**Kick-off: pneumatic hand rehabilitation glove set**

One of our consumer brands wants a home trainer for people whose hand is weak or stiff after a stroke or an injury. We make it under contract and they sell it online. The set has two air-driven gloves (left and right), one pocket pump controller that drives one glove at a time, two unpowered mirror gloves so the good hand can lead, a spiked ball, a USB lead and a carrier for wearing the controller on the arm.

Volume is 30,000 sets a year. The packed set must leave the factory at under 30 dollars.

What the buyer needs:

- The glove drives the hand closed and open again. Knuckles reach at least 60 degrees and middle joints 80, from straight.
- Each finger can move 0.1 kg at its tip, either way.
- A stiff hand closes within 8 seconds.
- The user can leave out any single finger, using the other hand.
- If power fails or the session stops, the glove lets go. A session ends by itself after 15 minutes.
- It fits medium adult hands, 160 to 185 mm long, and wrists of 165 to 190 mm round.
- A powered glove weighs at most 220 g and the controller 300 g.
- The controller fits within 125 x 80 x 50 mm.
- It runs 1.3 hours on a charge and charges by USB-C. The cell complies with IEC 62133-2.
- At least 0.7 m of hose lies between glove and controller.
- It survives a 100 N push on the controller's face, a 30 N tug on the hose and a 1 m fall of the controller.
- It is used indoors. The powered gloves get sweaty and are wiped clean, so nothing electrical goes in them.

**Design reasoning**

**A finger has to be pushed and pulled**

I start with the 0.1 kg at a fingertip. On a medium hand the middle fingertip is about 96 mm from its knuckle, so the knuckle needs 0.98 N x 0.096 m = 0.094 N m, both closing and opening.

A flat cloth bladder on the back of the finger is the cheapest actuator, but it only pushes. Opening would need a spring worth the same 0.094 N m, and the bladder would have to beat that spring as well as the load. A corrugated tube pushes under pressure and pulls under suction, so I take bellows.

The bellows' axis lies 11 mm above the cloth, and the finger's joint 8.5 mm below it. The lever is 19.5 mm, and the knuckle needs 0.094 / 0.0195 = 4.8 N. Folds of 17 mm outside and 11.8 mm in the valleys, with a 0.6 mm wall, have a mean area of about 150 mm². At 0.9 bar that is 13.5 N. The folds' own stiffness takes its share. I estimate 6 N left at a stroke of 2.8 mm a fold, which makes 6 x 19.5 = 117 N mm, or 0.117 N m.

The middle joint decides the number of folds. From its rest bend of 17 degrees to 80 it asks 1.10 rad x 19.5 = 21 mm. Six folds give 17 mm. The four-fold lengths over the bones beside it must give the rest. At the other end of travel, straightening takes 5.8 mm out of the six folds, and their pitch falls from 3.0 to about 2.0 mm. The crests are 1.8 mm wide, so they just clear.

Each length is moulded on a core and blown off it. The inside is 15.8 mm at the crests and 10.6 at the neck, so the neck stretches 49%. Soft TPU takes that. Five shapes of length, solvent-welded neck in neck, make all ten chains. The thumb has one extra length at its root, with six wider folds, which swings it out as the hand opens.

**The bones are the strut**

Pressure bends the finger because the chain grows and the finger can't. Under suction the chain needs something to pull against, so each fingertip sits in a closed pocket and the bones carry the push. Behind the pocket are sleeves of 1.5 mm neoprene, slit on the palm side at the joints. The finger's back must lengthen by about 11 mm when the middle joint closes from rest to 90 degrees, so there I use 0.5 mm elastane knit. Flat cloth is die-cut. The hand's back and the pockets are then set over forms.

The chain must be held at every neck. Gluing it to the cloth would scrap a whole glove for one leak. I sew a saddle to the cloth and snap a cap over the neck, so a chain comes out again. That is 34 collars a glove and about two million a year, so they are moulded in ABS. I part the cap across its middle so that its hooks need no slide. The saddles at each end of a chain get a sewn toe under the folds, because thrust 11 mm above the cloth tips them.

**Leaving a finger out, and letting go**

Five solenoid valves on the glove would add 5 x 15 = 75 g to about 185 g, which breaks the 220 g limit, and they would put wires in it. A hand-turned stopcock weighs 1.9 g and costs far less. One that only shuts off the hose would keep its digit's air after a stop, until its handle is turned. So I take a three-way stopcock, which when shut opens the digit to the room through a hole in its side. A groove round the plug reaches that hole after 31 degrees of turn, and the hose closes at 38, so no air is trapped half-turned. Left between the two, it bleeds the hose. It costs somewhat more, and a finger left out hangs loose instead of being held. The four finger cocks stand 15 mm apart. Their handles are 21 mm long, so I stagger them by 3.6 mm, and the 3.2 mm wide wings pass each other when shut. One hose feeds a six-tailed distributor in a box on the cuff.

In the controller I could use separate pressure and vacuum pumps. But a diaphragm pump at rest lets air through from inlet to outlet, so each would still need a valve. The second 65 g pump would then take the controller from about 255 g to 320 g, over its 300 g limit. One diaphragm pump and two three-way valves do both jobs. One valve is on for pressure, the other for suction. With neither on, glove and room meet at the pump's outlet, so a stop, a flat cell or a blown fuse vents the glove.

**A box that gets dropped and leaned on**

Pump and protected 18650 cell lie side by side in an ABS tub of 110 x 70 x 45 mm, under two ribbed clamps. Taking 500 g for a 1 m fall, the 65 g pump pushes with 320 N along its axis. Ribs set on edge stop it at both ends. The face is a 1 mm smoked polycarbonate panel on a moulded frame, with touch springs under three keys. The frame rests on nine ribs in each long wall and, through the board, on a post near the middle.

The hose plug is acetal, with an O-ring and two bayonet lugs. A 30 N tug puts 30 / (2 x 4.7 mm²) = 3.2 MPa of shear on the lugs. At the glove end, ribs and the wall squeeze the 7 mm hose to 6.2 mm.

**Putting it together**

On the glove, the hand's back, palm band, cuff and thumb gusset are sewn first, then the empty manifold base, finger backs, saddles and sleeves. Each chain is welded on the bench, bent into its saddles and capped. The distributor drops in with its tubes and the end of the hose, and the cover is screwed on from inside the cuff. Stopcocks and tubes push on after that.

In the tub the air socket goes first, then the plumbed pump and valves, cell, clamps and board. The leads come up through a notch in the board and plug in on top. Four screws from below hold the frame, so the box opens without disturbing the bonded panel.

**Against the brief**

- Joint angles: to be tested. The middle joint is the weak one, because it borrows stroke from its neighbours and little torque is left in a tight fist. If it stops short of 80 degrees, its folds need a thinner wall.
- 0.1 kg at the tip: to be tested. Closing, it is 0.117 N m against 0.094, but the 6 N is an estimate before the cloth. Knit and sleeve take 1.5 to 3 N at the middle joint. As much at the knuckle leaves, at the full 2.8 mm a fold, 4.5 N at most of the 4.8 needed, so softer or larger folds come before the test. Opening, I estimate 6.7 N at 0.55 bar of suction, or 0.131 N m.
- Closing in 8 s: to be tested. About 220 mL at 3.5 L/min takes 3.8 s at free flow. I estimate 7 s as the pump slows under load.
- Leaving a finger out: met, with one stopcock a digit.
- Letting go: met. With both valves off, a digit whose stopcock is open vents through the hose, and one that is shut off vents at its own stopcock.
- 15-minute end: met, by a timer that cuts pump and valves. The power key is the only manual stop.
- Hand size: to be tested at both ends of the range. Wrists: met, as a 241 mm cuff of 1.5 mm cloth still overlaps about 46 mm at 190.
- Mass: to be weighed. I estimate 185 g for a glove and 255 g for the controller.
- Controller size: met at 110.5 x 70 x 45 mm against 125 x 80 x 50, with the air socket standing out 0.5 mm.
- Running time: to be tested. 8.9 Wh / 6.3 W is 1.4 h before losses. Losses above about 8% call for a larger cell.
- USB-C: met. The charger loses (5 - 3.2) x 0.66 = 1.2 W on a flat cell, and I expect its chip to run near 110 °C. That heat stays open: the board needs copper to spread it or a lower charging current, and cell and case must be measured.
- IEC 62133-2: to be shown by the cell's own test report.
- Hose: met, at about 0.8 m against 0.7 on the shorter one. The spare length is packed coiled in the cuff.
- 100 N push, 30 N tug and 1 m fall: to be tested. In the tug, the hose's grip at the manifold is less certain than the lugs. If it slips, the ribs must squeeze harder.
- Nothing electrical in the powered gloves: met.
- Sweat and wiping: to be tested. Some cleaners crack stressed ABS, so the collars decide which may be used.
- Cost: not costed, so the 30 dollars stay open until parts, sewing and packing are priced. The single pump, hand-turned stopcocks, shared bellows shapes and slide-free caps serve it. Sewing on 68 saddles works against it.

One more limit: when all the digits close together, the thumb stalls on the side of the index finger. To take it across the palm, the user shuts the finger stopcocks first. Whether it gets past loose fingers is to be tested.

design.py (build123d, millimetres) builds the pieces and their assembly, and ends with product, the parts list, where each made piece names the folder of its shop programs. Its other words: bodies: what moves as one, the first standing still; joins: how the copies of a body hold; joints: a tree, each at 0 in the pose drawn; flexible: thin and springy; stops: copies that meet at the end of a range; cables: drawn only; order: each copy with the way it comes from, and how far; show: about six seconds of the product at work; beside: lies by the product; slings: cloth or cord fast to two bodies; yearly: how many are made in a year; spec: the ratings, loads, sizes and flows of such a product; drives: what moves each axis; tools: tool points with their payload. Part 1 of 3:

FILE: design.py
"""Pneumatic hand rehabilitation set two powered gloves, the pump controller, two mirror gloves, ball, USB lead and carrier."""
import math
from collections import defaultdict
from functools import cache

from build123d import *


DRAFT = 1
SNAP_PLAY, GLUE_PLAY = 0.1, 0.03

# ---------------------------------------------------------------- digits
CLOTH = 1.5  # cloth-faced neoprene
KNIT = 0.5  # elastane knit on the back of each digit
NECK_PITCH = 20  # collar to collar over a bone
JOINT_HALF = 10.5  # collar to the crease of a joint
REST_BEND = 17  # each joint without pressure
AIR_HIGH = 11  # the bellows' axis above the cloth
# straight lengths of bellows before each joint
STRAIGHTS = {"little": (1, 1, 0), "ring": (1, 1, 1), "middle": (2, 1, 1), "index": (1, 1, 1), "thumb": (1, 1)}
# where the knuckle's length starts along the glove
FINGERS = {"little": 27.5, "ring": 16, "middle": 10.5, "index": 24}
THUMB_ROOT, THUMB_DROOP = (29, -17), 18  # along and up the cuff's side, and slope; in the empty glove the thumb lies under the index finger
# the wearer's hand, size M: how far the first joint lies past its crease, then each bone to the next joint
BONES = {"little": (2, 34, 19), "ring": (1, 44, 27), "middle": (-3, 47, 28), "index": (3, 43, 26), "thumb": (2, 32)}
GATHER = 0.25  # a finger's axes lie across the hand, and follow this share of its spread, so the fingers gather in a fist
# each joint's range from the straight digit
FINGER_JOINTS = {"knuckle": 70, "middle joint": 90, "end joint": 55}
THUMB_JOINTS = {"base joint": 45, "end joint": 60}
THUMB_SPREAD, SPREAD_DEEP = (-30, 10), 5  # suction swings the thumb out beside the index finger, pressure in
SPREAD_PITCH, SPREAD_FOLDS, SPREAD_FOLD_W = 34, 6, 4.2  # open folds: at full spread their crests, 1.8 wide, still have a pitch of 2.3, and pull with 5 N
# The pump gives 3.5 L/min x (1 - p / 1.1 bar): 220 mL of free air close the open hand against the rated torque in 7 s, and a free hand closes in 3 s.
PRESSURE_BAR, STROKE_SECONDS = 0.9, 7  # suction reaches 0.55 bar
# N that a chain has left, its folds' own stiffness taken off: 14 at rest, 11 where a held finger makes it bow, 6 at a stroke of 2.8 a fold, 6.7 where suction has drawn it straight.
# The middle joint asks 25 mm in the tightest fist. Its six folds give 17 at the rated thrust, and the lengths over the bones beside it 4 each, against 1.5 to 3 N of knit and sleeve.
RATED_THRUST, PEAK_THRUST = 6, 11

# bellows, of TPU 75 Shore A, and 85 in the thumb's open folds. Held at their length, the folds between two collars stay round to 1 bar of suction; the pump stalls at 0.65
FOLD_D, NECK_D, NECK_HALF = 17, 11.8, 3.2
FOLD_W, CREST_R, VALLEY_R, BELLOWS_WALL = 2.6, 0.9, 0.3, 0.6  # a valley is as wide as a neck, and stretches 49% over the core
BONE_FOLDS, JOINT_FOLDS = 4, 6
TIP_D, TIP_BULB, TIP_EDGE, TIP_WALL = 15, 4.5, 3, 1.2  # the closed end, which holds the chain in its last collar

# collars: a cap snaps on a saddle and squeezes the neck
COLLAR_LONG, COLLAR_D, COLLAR_GRIP = 6.4, 17, 0.15
FOOT_W, TABS_W, FOOT_H = 18, 21.5, 2  # on the hand, and with sewing tabs on the digits
STEM_W, LEDGE_W, LEDGE_Z, HOOK = 12.2, 13.4, 4.4, 0.5  # the cap's catch
STEM_CORE = (7, 2.2, 2.7)  # wide, high, middle
NEEDLE_HOLE, NEEDLE_EDGE, NEEDLE_PITCH = 1.2, 1.6, 3.2  # a button sewer tacks each tab and toe through a pair
THREAD_GROOVE, CAP_LIFT = (1.6, 0.7), 0.4  # wide, deep: on a narrow foot the tack, 0.8 high, lies in it under the cap's leg
ROOT_TOE, TIP_TOE, TOE_T = 13, 9, 1.6  # sewn down under the folds, it keeps an end collar upright against the thrust

# each neck is solvent-welded over the spigot before it
SPIGOT_D = NECK_D - 2 * BELLOWS_WALL - 2 * GLUE_PLAY
NECK_BACK, SPIGOT_LONG, SPIGOT_BORE = 2.3, 3.2, 8  # from a collar's middle
NIPPLE_FLANGE = (15, 1.2)  # diameter, thickness
BARB_D, BARB_ROOT, BARB_TIP = 4.7, 4.2, 4.1  # hose tail for tube of 4 mm bore
BARB_LONG, BARB_BORE = 6, 2.1

# cloth of the digits
FINGER_W, FINGER_ROOT_W, FINGER_TAPER = 25, 21.5, 20
CREASE_R, TIP_OVER, TIP_R = 12, 9, 10
BACK_SEAM = 4.5  # past a collar's middle, so that each saddle stands on one panel
STALLS = {"Little": (19, 15.5), "Finger": (21.5, 17.5), "Thumb": (25, 19.5)}  # wide and deep under the back: 53, 61 and 71 round inside
TONGUE, TONGUE_FOOT, WEB, SLIT = 10, 2, 16, 4  # a stall starts behind the knuckle and slants to the web; a slit eases each joint
EYE = (13, 6, 5)  # long, deep, radius: an opening in each side of a sleeve, so that the two saddles on its bone can move apart
STITCH, STITCH_PITCH, STITCH_EDGE = (2, 0.4, 0.2), 3, 1  # long, wide, high
ZIGZAG, ZIGZAG_PITCH, ZIGZAG_ANGLE = (4, 0.4, 0.2), 2, 70  # on the strap and over the knuckle seam

# ---------------------------------------------------------------- glove: x toward the right thumb, y toward the wrist, z out of the hand's back
SIDES = {"R": 1, "L": -1}
LIES = {"R": ((113.5, 17.5, 60.7), -3, -5, 8), "L": ((-115, 0.5, 60), 0, -5.2, 5)}
# how its fingers are spread: place across the hand, and angle
SPREAD = {"R": {"little": (-25, -14.5), "ring": (-6.5, -8), "middle": (13.8, -0.5), "index": (34.3, 8)},
          "L": {"little": (-29.5, -10), "ring": (-8.5, -5.5), "middle": (11.8, 3), "index": (32, 12)}}

# hand back, knuckle panel and thumb gusset
CROWN_R, SHOULDER_R, HAND_DEEP = 160, 9, 22.5
SADDLE_SINK = 0.15  # the stitches draw a saddle into the cloth
SEAM_Y, HAND_END = 28, 86
LITTLE_SIDE, THUMB_SIDE = (-43, -33), (44, 33.5)  # at the seam and at the wrist
# y, top and crown of each section
HAND_ROWS = [(SEAM_Y, 0, CROWN_R), (38, 0, CROWN_R), (48, 0, CROWN_R), (57, 0, CROWN_R), (66, -1.1, 280), (76, -2.7, 900), (HAND_END, -4.4, 900)]
GUSSET_DOWN, GUSSET_SEAM = 9, (32, 11)  # under its root; ahead of it and above it, where its seam along the hand's side ends
PALM_Y, WEB_Y, WEB_X = (SEAM_Y, 52), 37, 10  # the band under the palm; from WEB_X on, band and strap keep in front of WEB_Y, and so of the thumb's web

# cuff and strap
WRIST_AT, WRIST_SHIFT = (0, 58, -1), (1.5, 28, 0)
WRIST_SLOPE, WRIST_TURN = -10, 5
CUFF_W, CUFF_H, CUFF_Y = 60, 34, (-3, 45)
DRIVER_HOLE = 5  # under each screw of the manifold
CUFF_R, CUFF_START, CUFF_END = (6, 7), 18, -5.5  # upper and lower bends, inner end across, outer end up: it closes on wrists of 150 to 210
STRAP_W, STRAP_SEAM, STRAP_Y = 25, 50, {"R": 59, "L": 68}
STRAP_WAIST = 12  # it is cut narrow and swept forward where it passes between thumb and index finger
# corners of each strap, from its inner end round the palm and in front of the thumb to its outer end: across from its seam, up, radius
STRAP_LOW = -HAND_DEEP - 2
STRAP_PATH = {"R": [(72, 20.5, 0), (7, 20.5, 10), (0, 2, 16), (0, STRAP_LOW, 2.5), (89, STRAP_LOW, 5), (92, 2, 20), (80, 23, 18), (40, 23, 0)],
              "L": [(62, 20.5, 0), (3, 20.5, 8), (0, 2, 20), (0, STRAP_LOW, 2.5), (88.5, STRAP_LOW, 4), (88, 2, 20), (75.5, 23, 18), (23, 23, 0)]}
HOOK_TAPE, HOOK_LONG = 1, 18

# stopcocks
COCK_PITCH, TUBE_HIGH = 15, 8.5
COCK_D, COCK_LOW, COCK_TOP = 10, 5.5, 7
PLUG_D, STOP_LUG = 6.4, 1.2
VENT_GROOVE = (0.6, -20, 150)  # deep, start from -x, and angle round the plug: it keeps to the digit's port, and meets the vent before the hose is shut
HUB_D, HANDLE_TOP, HANDLE_LONG = 8.6, 12, 21
WING_T, WING_H, HUB_DIMPLE = 3.2, 3.8, (5.6, 1.5)
COCK_STAGGER = 3.6  # each stands so far behind the last, so that shut handles pass each other
THUMB_COCK_LEG, THUMB_COCK_BEND = 10, 25  # its tube bends down beside the cuff

# manifold
MANIFOLD_Y, MANIFOLD_W, MANIFOLD_D, MANIFOLD_H = 29, 60, 32, 16
MANIFOLD_R, MANIFOLD_EDGE = 14, 2.2
MANIFOLD_WALL, MANIFOLD_SCREW, REAR_PORT_X = 1.6, (15, -8), 4.5
MANIFOLD_SEAT, BOSS_SOCKET = 4, 0.8  # under the screws' heads; depth to which a boss enters its pillar
GALLERY = (52, 8, 7.6, 1.3)  # the distributor: long, wide, high, wall
HOSE_RIB, HOSE_CLAMP = (22, 1.2), 6.2  # ribs stop the distributor, and squeeze the hose behind its barb and again in the wall
SEW_HOLE, SEW_PITCH = 1.6, (23, 5)

# tubes
TUBE_D, TUBE_BORE = 7, 4
TAIL_GRIP = 4.6  # a tube runs straight so far
LOOP_OUT, LOOP_IN, LOOP_R = 40, 30, 15  # the thumb's loop is long enough not to kink under suction
HOSE_OUT = 25  # the hose turns down behind the cuff
COIL_W, COIL_H, COIL_PITCH, COIL_TURNS = 48, 21.5, 7.4, 6  # the spare hose, stowed in the cuff

# ---------------------------------------------------------------- controller
CASE_W, CASE_L, CASE_H = 70, 110, 45
CASE_R, FOOT_R, RIM_R, WALL = 13, 2.5, 0.7, 2
PANEL_T, FRAME_T, FRAME_SKIRT, LID_PLAY = 1, 2, 4, 0.25
FRAME_Z = CASE_H - PANEL_T - FRAME_T
KEY_PITCH, KEY_D = 18, 14
KEYS = [(0, -k * KEY_PITCH) for k in range(3)]
DISPLAY_Y, DIGIT_PITCH, DIGIT, SEGMENT_W = 24, 12.7, (8, 13), 1.5

# screws, pillars and ribs
POSTS = [(x, y) for x in (-24, 24) for y in (-46.5, 46.5)]
PROP, PROP_W, LEDGE_X, LEDGE_Y = (9, -9), 5, 31.5, range(-40, 41, 10)  # a post and a row of ribs in each wall carry a push on the face
FRAME_RIB, FRAME_RIB_Y = (1.2, 4), (-1.5 * KEY_PITCH, 38)  # thick, deep: from skirt to skirt, between the last two keys and behind the digits
PILLAR_D, PILLAR_BORE, BOSS_D, RIB = 7.2, 4.8, 4.4, 1.4
SCREW_D, SCREW_LONG, PILOT_D, CLEAR_D = 2.2, 9.5, 1.75, 2.6  # tapping screw ST2.2

# board, and what stands on it
BOARD_T, BOARD_TOP, BOARD_HOLE = 1.6, 35.5, CLEAR_D
BOARD_W, BOARD_Y, BOARD_R = 62, (-50, 52.3), 9
BOARD_NOTCH = (27, -40, 14)  # the leads come up through it: inner edge, from, to
BOARD_Z = BOARD_TOP - BOARD_T
SPRING_D, SPRING_WIRE, SPRING_FREE = 13, 0.5, 12
SPRING_LONG = CASE_H - PANEL_T - BOARD_TOP
DISPLAY, PIN_PITCH, PIN_ROWS, PIN_HOLE = (25, 19, 8), 2.54, 15.24, 1  # 0.56 inch display
USB_X, USB_Z = 9, BOARD_Z - 1.65  # USB Type-C receptacle
USB_OPENING, USB_RECESS = (9.6, 3.9, 0.6), (13, 7, 1.4)  # the plug's shell goes 6.35 in
JACK_X, JACK_Y, JACK_Z = -5, BOARD_Y[1] - 6, BOARD_Z - 2.85  # 3.5 mm jack socket
JACK_OPENING = (5.8, 6.2, 0.8)  # for a square nose
JACK_PEGS, PEG_HOLE = (-4.5, 2.5), 1.7
LEAD_X, LEAD_PITCH, LEAD_GRIP, WIRE_D = 21.5, 2, 0.04, 1.1  # JST PH
LEADS = {"pressure valve": (-2, 2), "suction valve": (8, 2), "cell": (-14, 3), "pump": (-34, 2)}  # y, poles
LEAD_SOCKET, LEAD_PLUG = (7.6, 4.8), (7, 3.4, 2.2)  # deep, high; long, high, standing out

# pump, valves and cell
PUMP_X, PUMP_Y, PUMP_Z = -8, -48, 17
MOTOR_D, MOTOR_L = 24.4, 31  # 370 frame
HEAD_D, HEAD_L, PORT_PITCH = 27, 25, 14
PIPE_D, PIPE_BORE = 5, 2.5  # thick enough not to kink in its bend
PORT_D, PORT_BORE, PORT_LONG = 3.2, 1.8, 4.5
PIPE_LONG, TEE_BODY = 9.5, 5
PUMP_END = PUMP_Y + MOTOR_L + HEAD_L
PORT_Z = (PUMP_Z - PORT_PITCH / 2, PUMP_Z + PORT_PITCH / 2)  # outlet and inlet
VALVE, VALVE_Y = (8, 14, 26), PUMP_END + PIPE_LONG + TEE_BODY / 2
VALVE_OUT = TEE_BODY / 2 + PIPE_LONG + VALVE[0] / 2
TAPE_T, TAPE = 2, (7, 13)
FOAM_T, FOAM_SQUEEZE, FOAM_LONG, FOAM_WRAP = 2, 0.6, 22, 340
CELL_X, CELL_Y, CELL_PLAY = 21.7, -42.3, 0.3
CELL_D, CELL_L = 18.5, 68  # protected 18650
CELL_Z = WALL + FOAM_T - FOAM_SQUEEZE + CELL_D / 2
CELL_PAD = (10, 42)
CLAMP_X, CLAMP_Y, CLAMP_W, CLAMP_T = (-26.5, 9.3), (-28, 1), 14, 2.5  # over the motor and over the pump's head
CLAMP_RIB, STOP_GUSSET = (1.6, 6), 14  # they hold the cell in a fall of 1 m
PUMP_STOP_X, PUMP_STOP_TOP, PUMP_PLAY = 6, 13, 0.3  # ribs on edge hold the pump end on in that fall, 320 N: three to the wall behind it, two before it
PUMP_GUSSET = (8, 25)  # these two: long at full height, and on under the tubes
CLAMP_Z = CELL_Z + CELL_D / 2
CRADLE_R = MOTOR_D / 2 + FOAM_T - FOAM_SQUEEZE
CRADLE_TOP, CRADLE_PITCH, HEAD_RIB_Y, CELL_RIB_Y = 9, 13, 0, (-37, 10)

# air socket and hose plug
SOCKET_Z, ELBOW_Y, ELBOW_D, SOCKET_FLANGE = PORT_Z[0], 39.5, 6, (13.5, 1.5)
EAR_X, EAR_Y, EAR_W, EAR_T = 10, 46, 6, 2.5  # two screws hold the socket and clock it
SOCKET_D, SOCKET_BORE, SOCKET_DEEP = 11, 6.5, 11.5
MOUTH_D, MOUTH_DEEP = 7.8, 5  # wide enough for the O-ring to pass the bayonet's slots
LUG, LUG_AT, LUG_TURN, LUG_PLAY = 2.2, 3.6, 30, 0.2  # two bayonet lugs lock in a turn from -30 to 30 degrees
DETENT = (0.5, 1.4)  # each clicks over a nib: high, long
SOCKET_END = CASE_L / 2 + 0.5
PLUG_GRIP, PLUG_PLAY = (10, 11), 0.125
HOSE_FERRULE = (6.6, 7.6, 6)  # crimped on the hose over the plug's barb: bore, outside, long
ORING, ORING_GROOVE, ORING_AT = (4, 1.5), (4.2, 2), 8  # O-ring 4 x 1.5, squeezed by 23%

# ---------------------------------------------------------------- accessories
BALL_AT, BALL_D = (-16, 123), 52
BALL_WALL = 1.8
SPIKE, SPIKE_RINGS = (4.6, 1.4, 5), 13  # root, tip, height

USB_CORD = 3.2
# where each plug's grip starts, its size and the shell's size: USB Type-C and Type-A
USB_PLUGS = [((-27, -75, 3), (16, 10.5, 6), (6.65, 8.25, 2.4)), ((-20, -89, 3.6), (19, 15, 7.2), (12, 12, 4.5))]
USB_HANK = [(15, -80.5, 1.6), (47, -74, 1.6), (48, -93, 1.6), (26, -88, 5), (15, -83.5, 5), (0, -82, 9), (-37, -82, 9), (-37, -90, 9),
            (0, -87, 9), (15, -87, 5.4), (30, -94, 5), (52, -100, 1.6), (54, -76, 5), (34, -78, 5.2), (15, -86, 1.6)]
USB_TIE = ((15, -84, 4.4), 14, 8.8)  # place, wide, high

MIRROR_T, MIRROR_FINGER, MIRROR_EDGE = 6, 24, 2.6
MIRROR_AT = {"R": ((43, -212), 2), "L": ((-108, -228), 3)}
MIRROR_ROOTS, MIRROR_THUMB_ROOT = (-22, 0, 19, 33), (-32, -25)  # x from the index to the little finger
MIRROR_TIPS = {"R": [(-28, 99), (12, 102), (27, 92), (35, 80)], "L": [(-24, 90), (-6, 100), (17, 94), (41, 82)]}
MIRROR_THUMB = {"R": (-58, 44), "L": (-48, 35)}
MIRROR_PALM = (88, 96)
MIRROR_CUFF, MIRROR_RIB = (70, 48), (4, 1.2, 0.5)  # its ribs: pitch, groove's width and depth
CLICK, CLICK_BUTTON = (6, 3.5, 9), (3.5, 7)  # the switch: side, height, span of its tags; button
CLICK_WALL, CLICK_LONG, CLICK_FLANGE, CLICK_BACK = 1.2, 20, 2.5, 29
MIRROR_LEAD, JACK_AT, JACK_TURN = 2, (8, 22), 55
LEAD_STOP = (5.6, 2.5, 3.2)  # moulded on the lead, it takes a pull off the switch's tags
HANK, HANK_TURNS = ((-24, 8), 9, 34), 5  # the lead lies in loops: middle, half width, half length
JACK_GRIP, JACK_PIN = (7, 18, 5.5), (3.5, 14)  # 3.5 mm jack plug

# the carrier straps the controller to an arm; its belt is wound round its pouch
CARRIER_AT, CARRIER_W, CARRIER_LONG = (106, -177), 80, 88
CARRIER_T, CARRIER_TURNS, CARRIER_END_R = 3, 2, 30
POUCH_W, POUCH_OUT, POUCH_END_R = 69, 34, 26
POUCH_LONG, POUCH_T, FACING_T = 164, 4, 1
POCKET_LONG, POCKET_CLOTH, PLEAT, PLEAT_STEP = 100, 0.5, 16, 2.1  # unfolded it is 133, and stretches 24% round the controller
POCKET_WINDOW = (30, 80, 4)  # over the digits and all three keys
STIRRUP_W, STIRRUP_LAP = 25, 10  # the controller stands in it, ports up
POCKET_T = FACING_T + 2 * PLEAT_STEP + POCKET_CLOTH
BINDING_W, BINDING_T, BINDING_LONG = 6, 1, 76

BELOW, ABOVE = (Align.CENTER, Align.CENTER, Align.MAX), (Align.CENTER, Align.CENTER, Align.MIN)
TAN = lambda degrees: math.tan(math.radians(degrees))


# ================================================================ shared features
def runs(corners):
    """A strip along corners (x, z, radius): for each straight its start, heading and length, and the angle and radius of the bend that follows."""
    points = [Vector(x, z) for x, z, _ in corners]
    ways = [(b - a).normalized() for a, b in zip(points, points[1:])]
    angles = [0, *(math.degrees(math.atan2(a.cross(b).Z, a.dot(b))) for a, b in zip(ways, ways[1:])), 0]
    backs = [corner[2] * TAN(abs(angle) / 2) for corner, angle in zip(corners, angles)]
    return [(points[k] + way * backs[k], way, (points[k + 1] - points[k]).length - backs[k] - backs[k + 1], angles[k + 1], corners[k + 1][2]) for k, way in enumerate(ways)]


def strip_section(corners, thick):
    """The section of a bent strip, in the XZ plane."""
    parts = runs(corners)
    with BuildSketch(Plane.XZ) as section:
        with BuildLine():
            ends = []
            for side in (thick / 2, -thick / 2):
                starts = [start + Vector(-way.Y, way.X) * side for start, way, *_ in parts]
                for k, (_, way, run, angle, _) in enumerate(parts):
                    Line(starts[k], starts[k] + way * run)
                    if angle:
                        TangentArc(starts[k] + way * run, starts[k + 1], tangent=way)
                ends.append((starts[0], starts[-1] + way * run))
            for a, b in zip(*ends):
                Line(a, b)
        make_face()
    return section.sketch


def turned(outline):
    """A solid of revolution about X, from (x, diameter) points."""
    with BuildPart() as part:
        with BuildSketch():
            Polygon(*[(x, d / 2) for x, d in outline], align=None)
        revolve(axis=Axis.X)
    return part.part


def barb(x, root=BARB_ROOT, crest=BARB_D, tip=BARB_TIP, long=BARB_LONG):
    """Outline of a hose tail that starts at x."""
    return [(x, root), (x + long / 2, root), (x + long / 2, crest), (x + long, tip)]


def laid_tube(corners, d, bore, most):
    """A tube or cord laid round corners: straight over its tails, each bend as wide as its legs allow, up to most."""
    points = [Vector(corner) for corner in corners]
    legs = [b - a for a, b in zip(points, points[1:])]
    halves = [0, *(TAN(a.get_angle(b) / 2) for a, b in zip(legs, legs[1:])), 0]
    fits = [(leg.length - (0.5 if a and b else TAIL_GRIP)) / (a + b) for leg, a, b in zip(legs, halves, halves[1:])]
    with BuildPart() as part:
        with BuildLine() as path:
            at = points[0]
            for k, corner in enumerate(points[1:-1]):
                back = min(most, fits[k], fits[k + 1]) * halves[k + 1]
                before, after = corner - legs[k].normalized() * back, corner + legs[k + 1].normalized() * back
                Line(at, before)
                TangentArc(before, after, tangent=legs[k])
                at = after
            Line(at, points[-1])
        with BuildSketch(Plane(points[0], z_dir=legs[0])):
            Circle(d / 2)
            if bore:
                Circle(bore / 2, mode=Mode.SUBTRACT)
        sweep(path=path.wire())
    return part.part


def straight_tube(d, bore, long):
    return turned([(0, bore), (0, d), (long, d), (long, bore)])


def along(place, axis):
    """A direction of a frame, as a list."""
    return list(Plane(place).from_local_coords(axis) - place.position)


def spot(place, *point):
    return list(Plane(place).from_local_coords(point))


# ================================================================ frames: a digit's x points to its tip, z out of its back
OVER_BONE = Pos(NECK_PITCH, 0, 0)
OVER_JOINT = Pos(JOINT_HALF, 0, 0) * Rot(0, REST_BEND, 0) * Pos(JOINT_HALF, 0, 0)
ON_AXIS = Pos(0, 0, AIR_HIGH)
BACKWARD = Rot(0, 0, 180)
LITTLE_TAPER = math.degrees(math.atan2(LITTLE_SIDE[1] - LITTLE_SIDE[0], HAND_END - SEAM_Y))
THUMB_SET = WRIST_TURN - math.degrees(math.atan2(THUMB_SIDE[0] - THUMB_SIDE[1], HAND_END - SEAM_Y))  # the hand's side turns out from the cuff's
OVER_SPREAD = Pos(SPREAD_PITCH / 2, 0, 0) * Rot(0, THUMB_SET, 0) * Pos(SPREAD_PITCH / 2, 0, 0)
FRONT_PORTS, COCK_Y = [(k - 1.5) * COCK_PITCH for k in range(4)], [(k - 1) * COCK_STAGGER for k in range(4)]
MANIFOLD_SCREWS = [(way * MANIFOLD_SCREW[0], MANIFOLD_SCREW[1]) for way in (-1, 1)]


def crease_x(deep):
    """From a collar to the crease of its joint, so deep under the top of the cloth."""
    return JOINT_HALF - deep * TAN(REST_BEND / 2)


def side_x(side, y):
    return side[0] + (side[1] - side[0]) * (y - SEAM_Y) / (HAND_END - SEAM_Y)


def glove_frame(hand):
    at, turn, pitch, lean = LIES[hand]
    return Pos(at) * Rot(0, 0, SIDES[hand] * turn) * Rot(pitch, 0, 0) * Rot(0, SIDES[hand] * lean, 0)


def wrist_frame(hand):
    """On top of the cuff, under the row of stopcocks."""
    return Pos(WRIST_AT) * Rot(WRIST_SLOPE, 0, 0) * Pos(SIDES[hand] * WRIST_SHIFT[0], *WRIST_SHIFT[1:]) * Rot(0, 0, SIDES[hand] * WRIST_TURN)


def root_frame(hand, digit):
    """The foot of a digit's first collar, in the glove."""
    s = SIDES[hand]
    if digit == "thumb":
        return wrist_frame(hand) * Pos(s * CUFF_W / 2, *THUMB_ROOT) * Rot(0, 0, -90) * Rot(0, THUMB_DROOP, 0) * Rot(-s * 90, 0, 0)
    (across, angle), half = SPREAD[hand][digit], STRAIGHTS[digit][0] * NECK_PITCH / 2
    return Pos(0, FINGERS[digit] + half, -CROWN_R) * Rot(0, s * math.degrees(across / CROWN_R), 0) * Pos(0, 0, CROWN_R - SADDLE_SINK) * Rot(0, 0, s * angle - 90) * Pos(-half, 0, 0)


def nipple_tail(hand, digit):
    """Where a tube starts on a digit's root; x toward the wrist."""
    return root_frame(hand, digit) * ON_AXIS * BACKWARD * Pos(NIPPLE_BACK, 0, 0)


def cock_number(hand, finger):
    """The finger's place in the row, along x."""
    return list(FINGERS)[::SIDES[hand]].index(finger)


def cock_frame(hand, digit):
    """The middle of a stopcock: y along its tube, z toward its handle."""
    if digit == "thumb":
        bend = nipple_tail(hand, digit) * Pos(THUMB_COCK_LEG, 0, 0) * Rot(0, 0, -SIDES[hand] * THUMB_COCK_BEND)
        return bend * Pos(THUMB_COCK_LEG + COCK_D / 2, 0, 0) * Rot(0, 0, -90)
    k = cock_number(hand, digit)
    return wrist_frame(hand) * Pos(FRONT_PORTS[k], COCK_Y[k], TUBE_HIGH)


def rear_port(hand, side):
    """Where a tube starts on the distributor's rear: side 1 is the thumb's, -1 the hose's."""
    return wrist_frame(hand) * Pos(side * SIDES[hand] * REAR_PORT_X, MANIFOLD_Y + GALLERY[1] / 2, TUBE_HIGH) * Rot(0, 0, 90)


def strap_frame(hand):
    """Round the hand, sewn to its side; x toward the thumb."""
    s = SIDES[hand]
    return Pos(s * side_x(LITTLE_SIDE, STRAP_Y[hand]), STRAP_Y[hand], 0) * Rot(0, 0, 90 - s * (90 + LITTLE_TAPER)) * Pos(-CLOTH / 2, 0, 0)


# ================================================================ actuator pieces
@cache
def fold(wide, inset):
    """One fold about X, with its round crest and half a round valley on each side."""
    crest, valley = Vector(0, FOLD_D / 2 - CREST_R), Vector(wide / 2, NECK_D / 2 + VALLEY_R)
    span = valley - crest
    flank = math.degrees(math.atan2(-span.Y, span.X) + math.asin((CREST_R + VALLEY_R) / span.length))
    with BuildPart() as part:
        with BuildSketch():
            with BuildLine():
                top = CenterArc(crest, CREST_R - inset, 90 - flank, 2 * flank)
                for end, way in ((0, 1), (1, -1)):
                    foot = CenterArc((way * valley.X, valley.Y), VALLEY_R + inset, -90, -way * flank)
                    Line(top @ end, foot @ 1)
                    Line(foot @ 0, (way * valley.X, 0))
                Line((-valley.X, 0), (valley.X, 0))
            make_face()
        revolve(axis=Axis.X)
    return part.part


def fold_places(straight, span):
    """The folds of some lengths over bones and of one over a joint, and the collar that follows them."""
    pitch, last = (NECK_PITCH - 2 * NECK_HALF) / BONE_FOLDS, Pos(straight * NECK_PITCH, 0, 0)
    places = [Pos(k * NECK_PITCH + NECK_HALF + (n + 0.5) * pitch, 0, 0) for k in range(straight) for n in range(BONE_FOLDS)]
    half, bend, folds = span[:3]
    bend_r = (half - NECK_HALF) / TAN(bend / 2) + AIR_HIGH
    places += [last * Pos(NECK_HALF, 0, -bend_r) * Rot(0, bend * (n + 0.5) / folds, 0) * Pos(0, 0, bend_r) for n in range(folds)]
    return places, last * Pos(half, 0, -AIR_HIGH) * Rot(0, bend, 0) * Pos(half, 0, AIR_HIGH)


def bellows_end(closed, inset, past):
    """About the last collar's middle: a spigot for the next neck, or the closed tip."""
    neck, step = NECK_D - 2 * inset, -NECK_BACK - inset / 2
    if not closed:
        return turned([(-NECK_HALF, 0), (-NECK_HALF, neck), (step - BELLOWS_WALL / 2, neck), (step, SPIGOT_D - 2 * inset), (SPIGOT_LONG + past, SPIGOT_D - 2 * inset), (SPIGOT_LONG + past, 0)])
    start, end, bulb = NECK_HALF + inset, NECK_HALF + TIP_BULB - (TIP_WALL if inset else 0), TIP_D / 2 - inset
    with BuildPart() as tip:
        with BuildSketch() as section:
            Polygon((-NECK_HALF, 0), (end, 0), (end, bulb), (start + 0.1, bulb), (start, neck / 2), (-NECK_HALF, neck / 2), align=None)
            fillet(section.vertices().group_by(Axis.Y)[-1].sort_by(Axis.X)[0], CREST_R - inset)
            fillet(section.vertices().group_by(Axis.Y)[-1].sort_by(Axis.X)[-1], TIP_EDGE - (TIP_WALL if inset else 0))
        revolve(axis=Axis.X)
    return tip.part


def bellows_body(kind, inset, past=(0, 0)):
    straight, span, closed = BELLOWS[kind]
    (places, last), wide = fold_places(straight, span), span[3]
    rings = [Pos(-NECK_BACK - past[0], 0, 0), *(place * Pos(way * wide / 2, 0, 0) for place in places for way in (-1, 1)), last * Pos(-NECK_HALF, 0, 0)]
    with BuildPart() as necks:
        for pair in zip(rings[::2], rings[1::2]):
            for ring in pair:
                with BuildSketch(Plane(ring * Plane.YZ.location)):
                    Circle(NECK_D / 2 - inset)
            loft(ruled=True)
    with BuildPart() as body:
        add([*necks.solids(), *(place * fold(wide, inset) for place in places), last * bellows_end(closed, inset, past[1])])
    return body.part


# over a joint: collar to crease, bend, folds and their width
JOINT_SPAN, SPREAD_SPAN = (JOINT_HALF, REST_BEND, JOINT_FOLDS, FOLD_W), (SPREAD_PITCH / 2, THUMB_SET, SPREAD_FOLDS, SPREAD_FOLD_W)
# straight lengths, the bent one that follows them, and whether its end is closed
BELLOWS = {"Tip bellows": (0, JOINT_SPAN, True), "Long tip bellows": (1, JOINT_SPAN, True), "Short bellows": (1, JOINT_SPAN, False), "Long bellows": (2, JOINT_SPAN, False),
           "Thumb bellows": (0, SPREAD_SPAN, False)}


@cache
def make_bellows(kind):
    with BuildPart() as bellows:
        add(bellows_body(kind, 0))
        add(bellows_body(kind, BELLOWS_WALL, (1, 1)), mode=Mode.SUBTRACT)
    return bellows.part


def needle_holes(foot, toe):
    pairs = [(way * NEEDLE_PITCH / 2, side * (foot / 2 - NEEDLE_EDGE)) for way in (-1, 1) for side in (-1, 1)]
    return pairs + [(toe - NEEDLE_EDGE, side * NEEDLE_PITCH) for side in (-1, 1) if toe]


def make_saddle(foot, toe=0):
    with BuildPart() as saddle:
        with BuildSketch(Plane.YZ):
            half = [(foot / 2, 0), (foot / 2, FOOT_H), (STEM_W / 2, FOOT_H), (STEM_W / 2, LEDGE_Z), (LEDGE_W / 2, LEDGE_Z), (LEDGE_W / 2, AIR_HIGH)]
            Polygon(*half, *[(-y, z) for y, z in half[::-1]], align=None)
            with Locations((0, AIR_HIGH)):
                Circle(NECK_D / 2 - COLLAR_GRIP, mode=Mode.SUBTRACT)
            with Locations((0, STEM_CORE[2])):
                SlotOverall(*STEM_CORE[:2], mode=Mode.SUBTRACT)
            if foot == FOOT_W:
                with Locations(*[(side * (foot / 2 - NEEDLE_EDGE), FOOT_H) for side in (-1, 1)]):
                    Rectangle(THREAD_GROOVE[0], 2 * THREAD_GROOVE[1], mode=Mode.SUBTRACT)
        extrude(amount=COLLAR_LONG / 2, both=True, taper=DRAFT)
        if toe:
            with BuildSketch(Plane.YZ):
                Rectangle(STEM_W, TOE_T, align=(Align.CENTER, Align.MIN))
            extrude(amount=toe, taper=DRAFT / 2)
        with Locations(*needle_holes(foot, toe)):
            Cylinder(NEEDLE_HOLE / 2, 3 * FOOT_H, mode=Mode.SUBTRACT)
    return saddle.part


def make_collar_cap():
    inner, low = LEDGE_W / 2 + SNAP_PLAY, FOOT_H + CAP_LIFT
    with BuildPart() as cap:
        with BuildSketch(Plane.YZ):
            with Locations((0, AIR_HIGH)):
                Circle(COLLAR_D / 2)
                Rectangle(COLLAR_D, AIR_HIGH - low, align=(Align.CENTER, Align.MAX))
                Circle(NECK_D / 2 - COLLAR_GRIP, mode=Mode.SUBTRACT)
            hook, catch = LEDGE_W / 2 - HOOK, LEDGE_Z - SNAP_PLAY  # the squeezed neck takes up the play
            half = [(inner, 0), (inner, low), (hook, LEDGE_Z - 2 * HOOK), (hook, catch), (inner, catch), (inner, AIR_HIGH)]
            Polygon(*half, *[(-y, z) for y, z in half[::-1]], align=None, mode=Mode.SUBTRACT)
        extrude(amount=COLLAR_LONG / 2, both=True, taper=DRAFT)
    return cap.part


SPIGOT = [(SPIGOT_LONG, SPIGOT_D - 0.6), (SPIGOT_LONG - 0.3, SPIGOT_D - 0.06), (-NECK_BACK, SPIGOT_D), (-NECK_BACK - 0.02, NECK_D - 2 * COLLAR_GRIP - 0.08), (-COLLAR_LONG / 2, NECK_D - 2 * COLLAR_GRIP)]
NIPPLE_BACK = COLLAR_LONG / 2 + NIPPLE_FLANGE[1]
NIPPLE_BORE = [(-NIPPLE_BACK - BARB_LONG, BARB_BORE + 0.1), (1 - COLLAR_LONG / 2, BARB_BORE), (1 - COLLAR_LONG / 2, SPIGOT_BORE), (SPIGOT_LONG, SPIGOT_BORE + 0.2)]


def make_root_nipple():
    return turned([*SPIGOT, (-COLLAR_LONG / 2 - 0.05, NIPPLE_FLANGE[0]), (0.1 - NIPPLE_BACK, NIPPLE_FLANGE[0]), *[(-x, d) for x, d in barb(NIPPLE_BACK)], *NIPPLE_BORE])


def finger_back_path(after):
    """Mid-plane of a finger's cloth: from a seam over a crease, then so much beyond the next collar."""
    x, _, z = spot(OVER_JOINT, after, 0, -KNIT / 2)
    return [(BACK_SEAM, -KNIT / 2, 0), (crease_x(KNIT / 2), -KNIT / 2, CREASE_R), (x, z, 0)]


def finger_back(after):
    with BuildPart() as back:
        extrude(strip_section(finger_back_path(after), KNIT), amount=FINGER_W / 2, both=True)
    return back.part


# A finger's back is thin knit, which lengthens over a closing joint and between the saddles. It is one panel for each joint, seamed under the folds
TAPER_FROM = CREASE_R * TAN(REST_BEND / 2) - crease_x(KNIT / 2)


def make_finger_back_root():
    with BuildPart() as back:
        add(finger_back(NECK_PITCH + BACK_SEAM))
        with BuildSketch(Plane(OVER_JOINT)):
            half = [(-2 * NECK_PITCH, FINGER_ROOT_W / 2), (TAPER_FROM, FINGER_ROOT_W / 2), (TAPER_FROM + FINGER_TAPER, FINGER_W / 2), (2 * NECK_PITCH, FINGER_W / 2)]
            Polygon(*[(x, -y) for x, y in half], *half[::-1], align=None)
        extrude(amount=NECK_PITCH, both=True, mode=Mode.INTERSECT)
    return back.part


def make_finger_back_middle():
    return finger_back(NECK_PITCH + BACK_SEAM)


def make_little_back_middle():
    return finger_back(BACK_SEAM)


def make_finger_back_tip():
    with BuildPart() as back:
        add(finger_back(TIP_OVER))
        fillet(back.edges().filter_by(lambda edge: abs(edge.length - KNIT) < 0.01).group_by(Axis.X)[-1], TIP_R)
    return back.part


# A stall is a neoprene sleeve over each bone and a closed pocket over the fingertip, butt-sewn along their sides, where the wearer's joints turn.
# Each has its origin under the back, at the crease where it starts.
SLEEVES = {"Finger sleeve": ("Finger", 1, True), "Little sleeve": ("Little", 1, True), "Thumb sleeve": ("Thumb", 1, True),  # stall, straight lengths, whether it is the first
           "Finger sleeve middle": ("Finger", 1, False), "Little sleeve middle": ("Little", 0, False)}
TIP_CENTRE, EYE_X = crease_x(KNIT) + TIP_OVER - FINGER_W / 2, crease_x(KNIT) + NECK_PITCH / 2


def stall_section(stall, inset=0, above=0):
    """The filled section of a stall, in the YZ plane."""
    wide, deep = STALLS[stall]
    with BuildSketch(Plane.YZ) as section:
        with Locations((0, wide / 2 - deep)):
            Circle(wide / 2 - inset)
            Rectangle(wide, wide, align=(Align.CENTER, Align.MIN), mode=Mode.SUBTRACT)
            Rectangle(wide - 2 * inset, deep - wide / 2 + above, align=(Align.CENTER, Align.MIN))
    return section.sketch


def sleeve_edges(kind):
    """Down one side of a sleeve to the palm: the depth along its wall, the angle round its bottom, and where it starts and ends there."""
    stall, straight, first = SLEEVES[kind]
    (wide, deep), long = STALLS[stall], 2 * crease_x(KNIT) + straight * NECK_PITCH
    wall, r, bend = deep - wide / 2, (wide - CLOTH) / 2, math.radians(REST_BEND)
    seam = crease_x(KNIT) - BACK_SEAM  # the tongue steps down under the hand's thicker cloth
    tongue = [Vector(-back, -under).rotate(Axis.Z, REST_BEND) for back, under in ((seam, 0), (seam, CLOTH - KNIT), (TONGUE, CLOTH - KNIT)) if first]
    rows = [(0, 0, 0), *((-corner.Y, 0, corner.X) for corner in tongue)]
    rows += [(wall, angle, (WEB + TONGUE_FOOT) * math.sin(math.radians(angle)) - TONGUE_FOOT if first else 0) for angle in range(0, 91, 15)]
    return [(down, angle, start, long - down * math.tan(bend) - (r * math.tan(bend) + SLIT) * math.sin(math.radians(angle))) for down, angle, start in rows]


def make_sleeve(kind):
    (stall, straight, _), rows = SLEEVES[kind], sleeve_edges(kind)
    with BuildPart() as sleeve:
        for down, angle, start, end in rows + [(down, 180 - angle, *ends) for down, angle, *ends in rows[-2::-1]]:
            with BuildSketch(Plane(Pos(0, 0, -down) * Rot(-angle, 0, 0))):
                with Locations(((start + end) / 2, (STALLS[stall][0] - CLOTH) / 2)):
                    Rectangle(end - start, 2 * CLOTH)
        loft(ruled=True)
        extrude(stall_section(stall), amount=3 * NECK_PITCH, both=True, mode=Mode.INTERSECT)
        extrude(stall_section(stall, CLOTH, 1), amount=3 * NECK_PITCH, both=True, mode=Mode.SUBTRACT)
        if straight:
            with BuildSketch(Plane.XZ):
                with Locations((EYE_X, 0)):
                    RectangleRounded(EYE[0], 2 * EYE[1], EYE[2])
            extrude(amount=FINGER_W, both=True, mode=Mode.SUBTRACT)
    return sleeve.part


def fingertip(stall, inset=0, above=0, behind=0):
    """The filled shape of a pocket."""
    section = Pos(TIP_CENTRE, 0, 0) * stall_section(stall, inset, above)
    with BuildPart() as tip:
        extrude(section, amount=TIP_CENTRE + behind, dir=(-1, 0, 0))
        revolve(section.split(Plane.XZ), axis=Axis((TIP_CENTRE, 0, 0), (0, 0, 1)), revolution_arc=180)
    return tip.part


def make_pocket(stall):
    """Suction draws it on to the fingertip, so the wearer's bones are the strut that the chain pulls against"""
    with BuildPart() as pocket:
        add(fingertip(stall))
        add(fingertip(stall, CLOTH, 1, 1), mode=Mode.SUBTRACT)
    return pocket.part


def stitches(*rows):
    """Rows of top stitches on cloth: each is a line, and the way in which the cloth faces for a heading of it."""
    places = []
    for line, faces in rows:
        count = int(line.length / STITCH_PITCH)
        shares = [(k + 0.5) / count for k in range(count)]
        places += [Plane(line @ share, x_dir=line % share, z_dir=faces(line % share)).location for share in shares]
    with BuildPart() as thread:
        with Locations(*places):
            Box(*STITCH, align=ABOVE)
    return thread.part


FLAT, STITCH_Y = lambda heading: (0, 0, 1), FINGER_W / 2 - STITCH_EDGE


def make_bone_stitches(start, end):
    """Along both edges of a finger's back; x from a collar's middle."""
    return stitches(*((Edge.make_line((start, way * STITCH_Y), (end, way * STITCH_Y)), FLAT) for way in (-1, 1)))


def make_tip_stitches():
    with BuildLine() as row:
        FilletPolyline(*[(x, way * STITCH_Y) for x, way in ((TAPER_FROM, -1), (TIP_OVER - STITCH_EDGE, -1), (TIP_OVER - STITCH_EDGE, 1), (TAPER_FROM, 1))], radius=TIP_R - STITCH_EDGE)
    return stitches((row.wire(), FLAT))


# ================================================================ glove body
def hand_outline(y, top, crown, inset, deep):
    """Across the right hand at y: side, shoulder, crown, shoulder, side."""
    r, centre, shoulders = SHOULDER_R - inset, Vector(0, y, top - crown), []
    for x in (side_x(LITTLE_SIDE, y), side_x(THUMB_SIDE, y)):
        out = math.copysign(1, x)
        x -= out * SHOULDER_R
        middle = centre + Vector(x, 0, math.sqrt((crown - SHOULDER_R) ** 2 - x * x))
        up, wide = (middle - centre).normalized(), Vector(out, 0, 0)
        shoulders.append((Vector(x + out * r, y, -deep), middle + wide * r, middle + (wide + up).normalized() * r, middle + up * r))
    (a, b, c, d), (h, g, f, e) = shoulders
    return [Edge.make_line(a, b), Edge.make_three_point_arc(b, c, d), Edge.make_three_point_arc(d, (0, y, top - inset), e), Edge.make_three_point_arc(e, f, g), Edge.make_line(g, h)]


def make_hand_back(hand):
    sections = []
    for row in HAND_ROWS:
        outer, inner = (hand_outline(*row, inset, HAND_DEEP) for inset in (0, CLOTH))
        sections.append(Face(Wire([*outer, Edge.make_line(outer[-1] @ 1, inner[-1] @ 1), *inner[::-1], Edge.make_line(inner[0] @ 0, outer[0] @ 0)])))
    with BuildPart() as back:
        loft(sections)
        if hand == "L":
            mirror(about=Plane.YZ, mode=Mode.REPLACE)
    return back.part


def knuckle_outline(hand):
    """Corners of the knuckle panel, as (arc across the crown, y): from the seam out to the root of each finger."""
    corners = []
    for finger in FINGERS:
        root = root_frame(hand, finger) * Pos(STRAIGHTS[finger][0] * NECK_PITCH + BACK_SEAM, 0, 0)
        ends = [spot(root, 0, SIDES[hand] * way * FINGER_ROOT_W / 2, 0) for way in (-1, 1)]
        corners += [(CROWN_R * math.atan2(x, z + CROWN_R), y) for x, y, z in ends]
    return [(corners[0][0], SEAM_Y), *corners, (SIDES[hand] * (THUMB_SIDE[0] - SHOULDER_R / 2), SEAM_Y)]


def make_knuckle_panel(hand):
    with BuildPart() as panel:
        for high in (-SHOULDER_R - CLOTH, CLOTH):
            with BuildSketch(Plane.XY.offset(high)):
                Polygon(*[((CROWN_R + high) * math.tan(arc / CROWN_R), y) for arc, y in knuckle_outline(hand)][::SIDES[hand]], align=None)
        loft(ruled=True)
        with BuildSketch(Plane.XZ):
            with Locations((0, -CROWN_R)):
                Circle(CROWN_R)
                Circle(CROWN_R - CLOTH, mode=Mode.SUBTRACT)
        extrude(amount=HAND_END, both=True, mode=Mode.INTERSECT)
    return panel.part


PALM = [(side_x(THUMB_SIDE, SEAM_Y) - CLOTH, SEAM_Y), (side_x(THUMB_SIDE, WEB_Y) - CLOTH, WEB_Y), (WEB_X, WEB_Y), *((side_x(LITTLE_SIDE, y) + CLOTH, y) for y in PALM_Y[::-1])]


def make_palm_band():
    """Stretch cloth round the palm: it holds the hand's back down while the knuckles are driven, and narrows to pass in front of the thumb"""
    with BuildPart() as band:
        with BuildSketch():
            Polygon(*PALM, align=None)
        extrude(amount=CLOTH)
    return band.part


CUFF_X, CUFF_LOW = (CUFF_W - CLOTH) / 2, CLOTH / 2 - CUFF_H
CUFF_LAYER = CLOTH + HOOK_TAPE
CUFF_PATH = [(CUFF_START, CUFF_LOW + CUFF_LAYER, 0), (-CUFF_X, CUFF_LOW + CUFF_LAYER, CUFF_R[1]), (-CUFF_X, -CLOTH / 2, CUFF_R[0]), (CUFF_X, -CLOTH / 2, CUFF_R[0]),
             (CUFF_X, CUFF_LOW, CUFF_R[1] + CUFF_LAYER), (-CUFF_X - CUFF_LAYER, CUFF_LOW, CUFF_R[1] + CUFF_LAYER), (-CUFF_X - CUFF_LAYER, CUFF_END, 0)]
CUFF_HOLES = [(x, MANIFOLD_Y + y - sum(CUFF_Y) / 2) for x, y in MANIFOLD_SCREWS]


# The thumb's side is cut back to the crease over its root joint; the Root saddle is sewn on what is left, and the gusset into the notch
THUMB_CREASE = Vector(THUMB_ROOT) - Vector(SPREAD_PITCH / 2, 0).rotate(Axis.Z, THUMB_DROOP)
CUFF_NOTCH = (CUFF_X - CUFF_R[1] - CUFF_LAYER, THUMB_CREASE.X - sum(CUFF_Y) / 2, -CLOTH / 2 - CUFF_R[0])  # its inner, rear and upper edges
GUSSET_UP, GUSSET_LONG = CUFF_NOTCH[2] - THUMB_CREASE.Y, SPREAD_PITCH / 2 + NECK_PITCH + BACK_SEAM
GUSSET = [(GUSSET_LONG, -FINGER_W / 2), (GUSSET_LONG, FINGER_W / 2),
          *(tuple(Vector(corner).rotate(Axis.Z, THUMB_DROOP))[:2] for corner in (GUSSET_SEAM, (THUMB_CREASE.X - CUFF_Y[0], GUSSET_UP), (0, GUSSET_UP), (0, -GUSSET_DOWN)))]


def make_thumb_gusset():
    """From the crease forward. It is sewn into the cuff's notch and along the inside of the hand's side, and stretches as the thumb spreads."""
    with BuildPart() as gusset:
        with BuildSketch():
            Polygon(*GUSSET, align=None)
        extrude(amount=CLOTH)
    return gusset.part


def make_cuff(hand):
    """Its outside is loop cloth all round, so the hook tape at its end holds wherever it lands."""
    with BuildPart() as cuff:
        extrude(strip_section(CUFF_PATH, CLOTH), amount=(CUFF_Y[1] - CUFF_Y[0]) / 2, both=True)
        with Locations(*CUFF_HOLES):
            Cylinder(DRIVER_HOLE / 2, 3 * CLOTH, mode=Mode.SUBTRACT)
        with Locations(CUFF_NOTCH):
            Box(CUFF_W, CUFF_W, CUFF_H, align=(Align.MIN, Align.MAX, Align.MAX), mode=Mode.SUBTRACT)
        if hand == "L":
            mirror(about=Plane.YZ, mode=Mode.REPLACE)
    return cuff.part


def strap_line(hand):
    """The middle of the strap's thickness, from its inner end."""
    with BuildLine() as line:
        for start, way, run, angle, radius in runs(STRAP_PATH[hand]):
            Line(start, start + way * run)
            if angle:
                JernArc(start + way * run, way, radius, angle)
    return Plane.XZ * line.wire()


def strap_station(hand, line, distance):
    """So far along the strap: a plane on its middle with z outward, and the y of its two edges."""
    at, way = line @ (distance / line.length), line % (distance / line.length)
    top, turn = STRAP_PATH[hand][0][1], math.radians(LITTLE_TAPER)
    swept = min(1, max(0, at.X) / (WEB_X - LITTLE_SIDE[0] - STRAP_W / 2)) * max(0, top - at.Z) / (top - STRAP_LOW)
    rear = (WEB_Y - STRAP_Y[hand] + at.X * math.sin(turn)) / math.cos(turn)
    edges = [SIDES[hand] * (full + (web - full) * swept) for full, web in ((-STRAP_W / 2, rear - STRAP_WAIST), (STRAP_W / 2, rear))]
    return Plane(at, x_dir=way, z_dir=(way.Z, 0, -way.X)), sorted(edges)


def strap_stations(hand):
    """From end to end, every 15 degrees of a bend and every strap's width of a straight."""
    line, marks = strap_line(hand), [0]
    for _, _, run, angle, radius in runs(STRAP_PATH[hand]):
        for long, count in ((run, run / STRAP_W), (radius * math.radians(abs(angle)), abs(angle) / 15)):
            marks += [marks[-1] + long * (k + 1) / math.ceil(count) for k in range(math.ceil(count))]
    return [(mark, *strap_station(hand, line, mark)) for mark in marks]


def make_strap(hand):
    with BuildPart() as strap:
        for _, plane, (low, high) in strap_stations(hand):
            with BuildSketch(Plane((plane.origin.X, (low + high) / 2, plane.origin.Z), x_dir=(0, 1, 0), z_dir=plane.x_dir)):
                Rectangle(high - low, CLOTH + HOOK_TAPE / 2)
        loft(ruled=True)
        extrude(strip_section(STRAP_PATH[hand], CLOTH), amount=2 * STRAP_W, both=True, mode=Mode.INTERSECT)
    return strap.part

def zigzag(places):
    """One stitch at each place of a seam, whose x runs along it."""
    with BuildPart() as thread:
        with Locations(*[place * Rot(0, 0, ZIGZAG_ANGLE * (-1) ** k) for k, place in enumerate(places)]):
            Box(*ZIGZAG, align=ABOVE)
    return thread.part


def make_strap_stitches(hand):
    """Along the middle of the strap's outer end."""
    line = strap_line(hand)
    stations = [strap_station(hand, line, line.length - (k + 2) * ZIGZAG_PITCH) for k in range(STRAP_SEAM // ZIGZAG_PITCH)]
    return zigzag([Pos(0, sum(edges) / 2, 0) * plane.location * Pos(0, 0, CLOTH / 2) for plane, edges in stations])


def make_knuckle_stitches():
    """Across the crown, where the knuckle panel meets the hand's back."""
    count = int((THUMB_SIDE[0] - SHOULDER_R) // ZIGZAG_PITCH)
    return zigzag([Pos(0, SEAM_Y, -CROWN_R) * Rot(0, math.degrees(k * ZIGZAG_PITCH / CROWN_R), 0) * Pos(0, 0, CROWN_R) for k in range(-count, count + 1)])


def make_hook_tape():
    with BuildPart() as tape:
        Box(HOOK_LONG, STRAP_W, HOOK_TAPE)
    return tape.part


# ================================================================ air distribution on the glove
def make_stopcock_body():
    tail = barb(COCK_D / 2)
    with BuildPart() as body:
        with Locations((0, 0, -COCK_LOW)):
            Cylinder(COCK_D / 2, COCK_LOW + COCK_TOP, align=ABOVE)
        add(turned([(-x, d) for x, d in tail[::-1]] + tail + [(tail[-1][0], 0), (-tail[-1][0], 0)]), rotation=(0, 0, 90))
        with Locations((0, 0, 1 - COCK_LOW)):
            Cylinder(PLUG_D / 2 + 0.02, COCK_LOW + COCK_TOP, align=ABOVE, mode=Mode.SUBTRACT)
        Cylinder(BARB_BORE / 2, 3 * COCK_D, rotation=(90, 0, 0), mode=Mode.SUBTRACT)
        with Locations((COCK_D / 2, 0, 0)):  # vent to the room
            Cylinder(BARB_BORE / 2, COCK_D / 2, rotation=(0, 90, 0), mode=Mode.SUBTRACT)
        with Locations((-STOP_LUG / 2, -STOP_LUG / 2, COCK_TOP - STOP_LUG)):  # quarter-turn notch
            Box(COCK_D, COCK_D, COCK_D, align=Align.MIN, mode=Mode.SUBTRACT)
    return body.part


def make_stopcock_plug():
    with BuildPart() as plug:
        with BuildSketch(Plane.XY.offset(HANDLE_TOP)) as handle:
            SlotOverall(HANDLE_LONG, WING_T, rotation=90)
            Circle(HUB_D / 2)
            fillet([corner for corner in handle.vertices() if 1 < abs(corner.Y) < HUB_D / 2], WING_T)
        extrude(amount=-WING_H)
        chamfer(plug.faces().sort_by(Axis.Z)[-1].edges(), 0.4)
        with Locations((0, 0, HANDLE_TOP)):
            Cylinder(HUB_DIMPLE[0] / 2, HUB_DIMPLE[1], align=BELOW, mode=Mode.SUBTRACT)
        with Locations((0, 0, 1 - COCK_LOW)):
            Cylinder(PLUG_D / 2, COCK_LOW + COCK_TOP, align=ABOVE)
        with Locations((0, 0, COCK_TOP)):
            Cylinder(HUB_D / 2, HANDLE_TOP - WING_H - COCK_TOP, align=ABOVE)
        with Locations((COCK_D / 4, 0, COCK_TOP)):  # stop lug
            Box(COCK_D / 2 - 0.4, STOP_LUG, 2 * STOP_LUG - 0.2)
        Cylinder(BARB_BORE / 2, COCK_D, rotation=(90, 0, 0), mode=Mode.SUBTRACT)
        with BuildSketch(Plane(Rot(0, 0, VENT_GROOVE[1]) * Plane.XZ.location)):  # when shut, it joins the digit, toward -y, to the vent
            with Locations((-PLUG_D / 2, 0)):
                Rectangle(2 * VENT_GROOVE[0], BARB_BORE)
        revolve(axis=Axis.Z, revolution_arc=VENT_GROOVE[2], mode=Mode.SUBTRACT)
    return plug.part


PORTS = [(x, -1) for x in FRONT_PORTS] + [(-REAR_PORT_X, 1), (REAR_PORT_X, 1)]
BOSS_FOOT = MANIFOLD_SEAT + MANIFOLD_WALL


def manifold_shape(inset, amount):
    """The manifold's outline, drafted away from the parting at the tubes' height."""
    with BuildPart() as shape:
        with BuildSketch(Plane.XY.offset(TUBE_HIGH)):
            RectangleRounded(MANIFOLD_W - 2 * inset, MANIFOLD_D - 2 * inset, MANIFOLD_R - inset)
        extrude(amount=amount - math.copysign(inset, amount), taper=2 * DRAFT)
        fillet(shape.edges().group_by(Axis.Z)[-1 if amount > 0 else 0], MANIFOLD_EDGE - inset)
    return shape.part


def tube_ways():
    with BuildPart() as ways:
        for x, way in PORTS:
            with Locations((x, way * MANIFOLD_D / 2, TUBE_HIGH)):
                Cylinder((HOSE_CLAMP if way > 0 else TUBE_D) / 2, MANIFOLD_D - GALLERY[1], rotation=(90, 0, 0))
    return ways.part


def hose_ribs(high):
    """From the parting up or down to the wall: one behind the distributor, and a short one before it."""
    with BuildPart() as ribs:
        with BuildSketch(Plane.XY.offset(TUBE_HIGH)):
            for way, long in ((1, HOSE_RIB[0]), (-1, COCK_PITCH - TUBE_D - 1)):
                with Locations((0, way * (GALLERY[1] / 2 + 1))):
                    Rectangle(long, HOSE_RIB[1])
        extrude(amount=high - math.copysign(MANIFOLD_WALL / 2, high), taper=-DRAFT)
    return ribs.part


def post(d, high):
    """A drafted boss with d at its free end, which lies at the origin; it stands on what is high below."""
    with BuildPart() as boss:
        with BuildSketch():
            Circle(d / 2)
        extrude(amount=-high, taper=-DRAFT / 2)
    return boss.part


def make_manifold_base():
    with BuildPart() as base:
        add(manifold_shape(0, -TUBE_HIGH))
        add(manifold_shape(MANIFOLD_WALL, -TUBE_HIGH), mode=Mode.SUBTRACT)
        add(hose_ribs(-TUBE_HIGH))
        add(tube_ways(), mode=Mode.SUBTRACT)
        with Locations(*[(x, y, BOSS_FOOT + BOSS_SOCKET) for x, y in MANIFOLD_SCREWS]):
            add(post(PILLAR_D, BOSS_FOOT))
            Cone(PILLAR_BORE / 2, PILLAR_BORE / 2 + 0.1, BOSS_SOCKET, align=BELOW, mode=Mode.SUBTRACT)
            Cylinder(CLEAR_D / 2, TUBE_HIGH, mode=Mode.SUBTRACT)
        with Locations(*[(x, y, MANIFOLD_SEAT) for x, y in MANIFOLD_SCREWS]):
            add(post(PILLAR_BORE, TUBE_HIGH), mode=Mode.SUBTRACT)
        with BuildSketch(Plane.XY.offset(TUBE_HIGH - GALLERY[2] / 2)):  # ribs under the distributor
            with GridLocations(2 * COCK_PITCH + GALLERY[1], 1, 2, 1):
                Rectangle(1, GALLERY[1])
        extrude(amount=GALLERY[2] / 2 - TUBE_HIGH + 1, taper=-DRAFT)
        with GridLocations(*SEW_PITCH, 3, 2):
            Cylinder(SEW_HOLE / 2, 2 * MANIFOLD_WALL + 1, mode=Mode.SUBTRACT)
    return base.part


def make_manifold_cover():
    room = MANIFOLD_H - MANIFOLD_WALL - BOSS_FOOT
    with BuildPart() as cover:
        add(manifold_shape(0, MANIFOLD_H - TUBE_HIGH))
        add(manifold_shape(MANIFOLD_WALL, MANIFOLD_H - TUBE_HIGH), mode=Mode.SUBTRACT)
        add(hose_ribs(MANIFOLD_H - TUBE_HIGH))
        add(tube_ways(), mode=Mode.SUBTRACT)
        with Locations(*[(x, y, BOSS_FOOT) for x, y in MANIFOLD_SCREWS]):
            add(post(BOSS_D, room + 0.5), rotation=(180, 0, 0))
            Cone(PILOT_D / 2, PILOT_D / 2 - 0.16, room, align=ABOVE, mode=Mode.SUBTRACT)
        with BuildSketch(Plane.XY.offset(TUBE_HIGH + GALLERY[2] / 2 + GALLERY[3] + 2 * SNAP_PLAY)):  # ribs over the distributor's lid
            with GridLocations(2 * COCK_PITCH + GALLERY[1], 1, 2, 1):
                Rectangle(1, GALLERY[1])
        extrude(amount=MANIFOLD_WALL)
    return cover.part


GALLERY_BORE = [(0, 0), (0, BARB_BORE - 0.1), (GALLERY[1] / 2 + BARB_LONG, BARB_BORE + 0.1), (GALLERY[1] / 2 + BARB_LONG, 0)]


def gallery_room():
    long, wide, high, wall = GALLERY
    with BuildPart() as room:
        with BuildSketch(Plane.XY.offset(high / 2)):
            RectangleRounded(long - 2 * wall, wide - 2 * wall, 0.8)
        extrude(amount=wall - high, taper=DRAFT)
    return room.part


def make_distributor():
    """A trough with six tails"""
    long, wide, high, wall = GALLERY
    tail = barb(wide / 2)
    with BuildPart() as trough:
        with BuildSketch():
            RectangleRounded(long, wide, 0.8 + wall)
        extrude(amount=high / 2, both=True, taper=DRAFT)
        for x, way in PORTS:
            with Locations(Pos(x, 0, 0) * Rot(0, 0, way * 90)):
                add(turned([(wide / 2 - wall / 2, 0), (wide / 2 - wall / 2, BARB_ROOT), *tail[1:], (tail[-1][0], 0)]))
                add(turned(GALLERY_BORE), mode=Mode.SUBTRACT)
        add(gallery_room(), mode=Mode.SUBTRACT)
    return trough.part


def make_distributor_lid():
    """Welded on; its tongue locates it in the trough"""
    long, wide, _, wall = GALLERY
    with BuildPart() as lid:
        with BuildSketch():
            RectangleRounded(long - 0.2, wide - 0.2, 0.7 + wall)
        extrude(amount=wall, taper=2 * DRAFT)
        with BuildSketch():
            RectangleRounded(long - 2 * wall - 0.4, wide - 2 * wall - 0.2, 0.75)
        extrude(amount=-wall / 2, taper=3 * DRAFT)
    return lid.part


def cock_port(hand, digit, way):
    return cock_frame(hand, digit) * Rot(0, 0, way * 90) * Pos(COCK_D / 2, 0, 0)


def make_finger_tube(hand, digit):
    start, end = nipple_tail(hand, digit), cock_port(hand, digit, -1)
    lead = TAIL_GRIP / 2 + (end.position - start.position).length / 4
    bends = [spot(start, THUMB_COCK_LEG, 0, 0)] if digit == "thumb" else [spot(start, lead, 0, 0), spot(end, lead, 0, 0)]
    return laid_tube([start.position, *bends, end.position], TUBE_D, TUBE_BORE, 2 * LOOP_R)


def make_branch_tube(number):
    return straight_tube(TUBE_D, TUBE_BORE, MANIFOLD_Y - GALLERY[1] / 2 - COCK_Y[number] - COCK_D / 2)


def make_thumb_loop(hand):
    start, end = rear_port(hand, 1), cock_port(hand, "thumb", 1)
    return laid_tube([start.position, spot(start, LOOP_OUT, 0, 0), spot(end, LOOP_IN, 0, 0), end.position], TUBE_D, TUBE_BORE, LOOP_R)


COIL_Z = -(CUFF_H - CUFF_LAYER) / 2
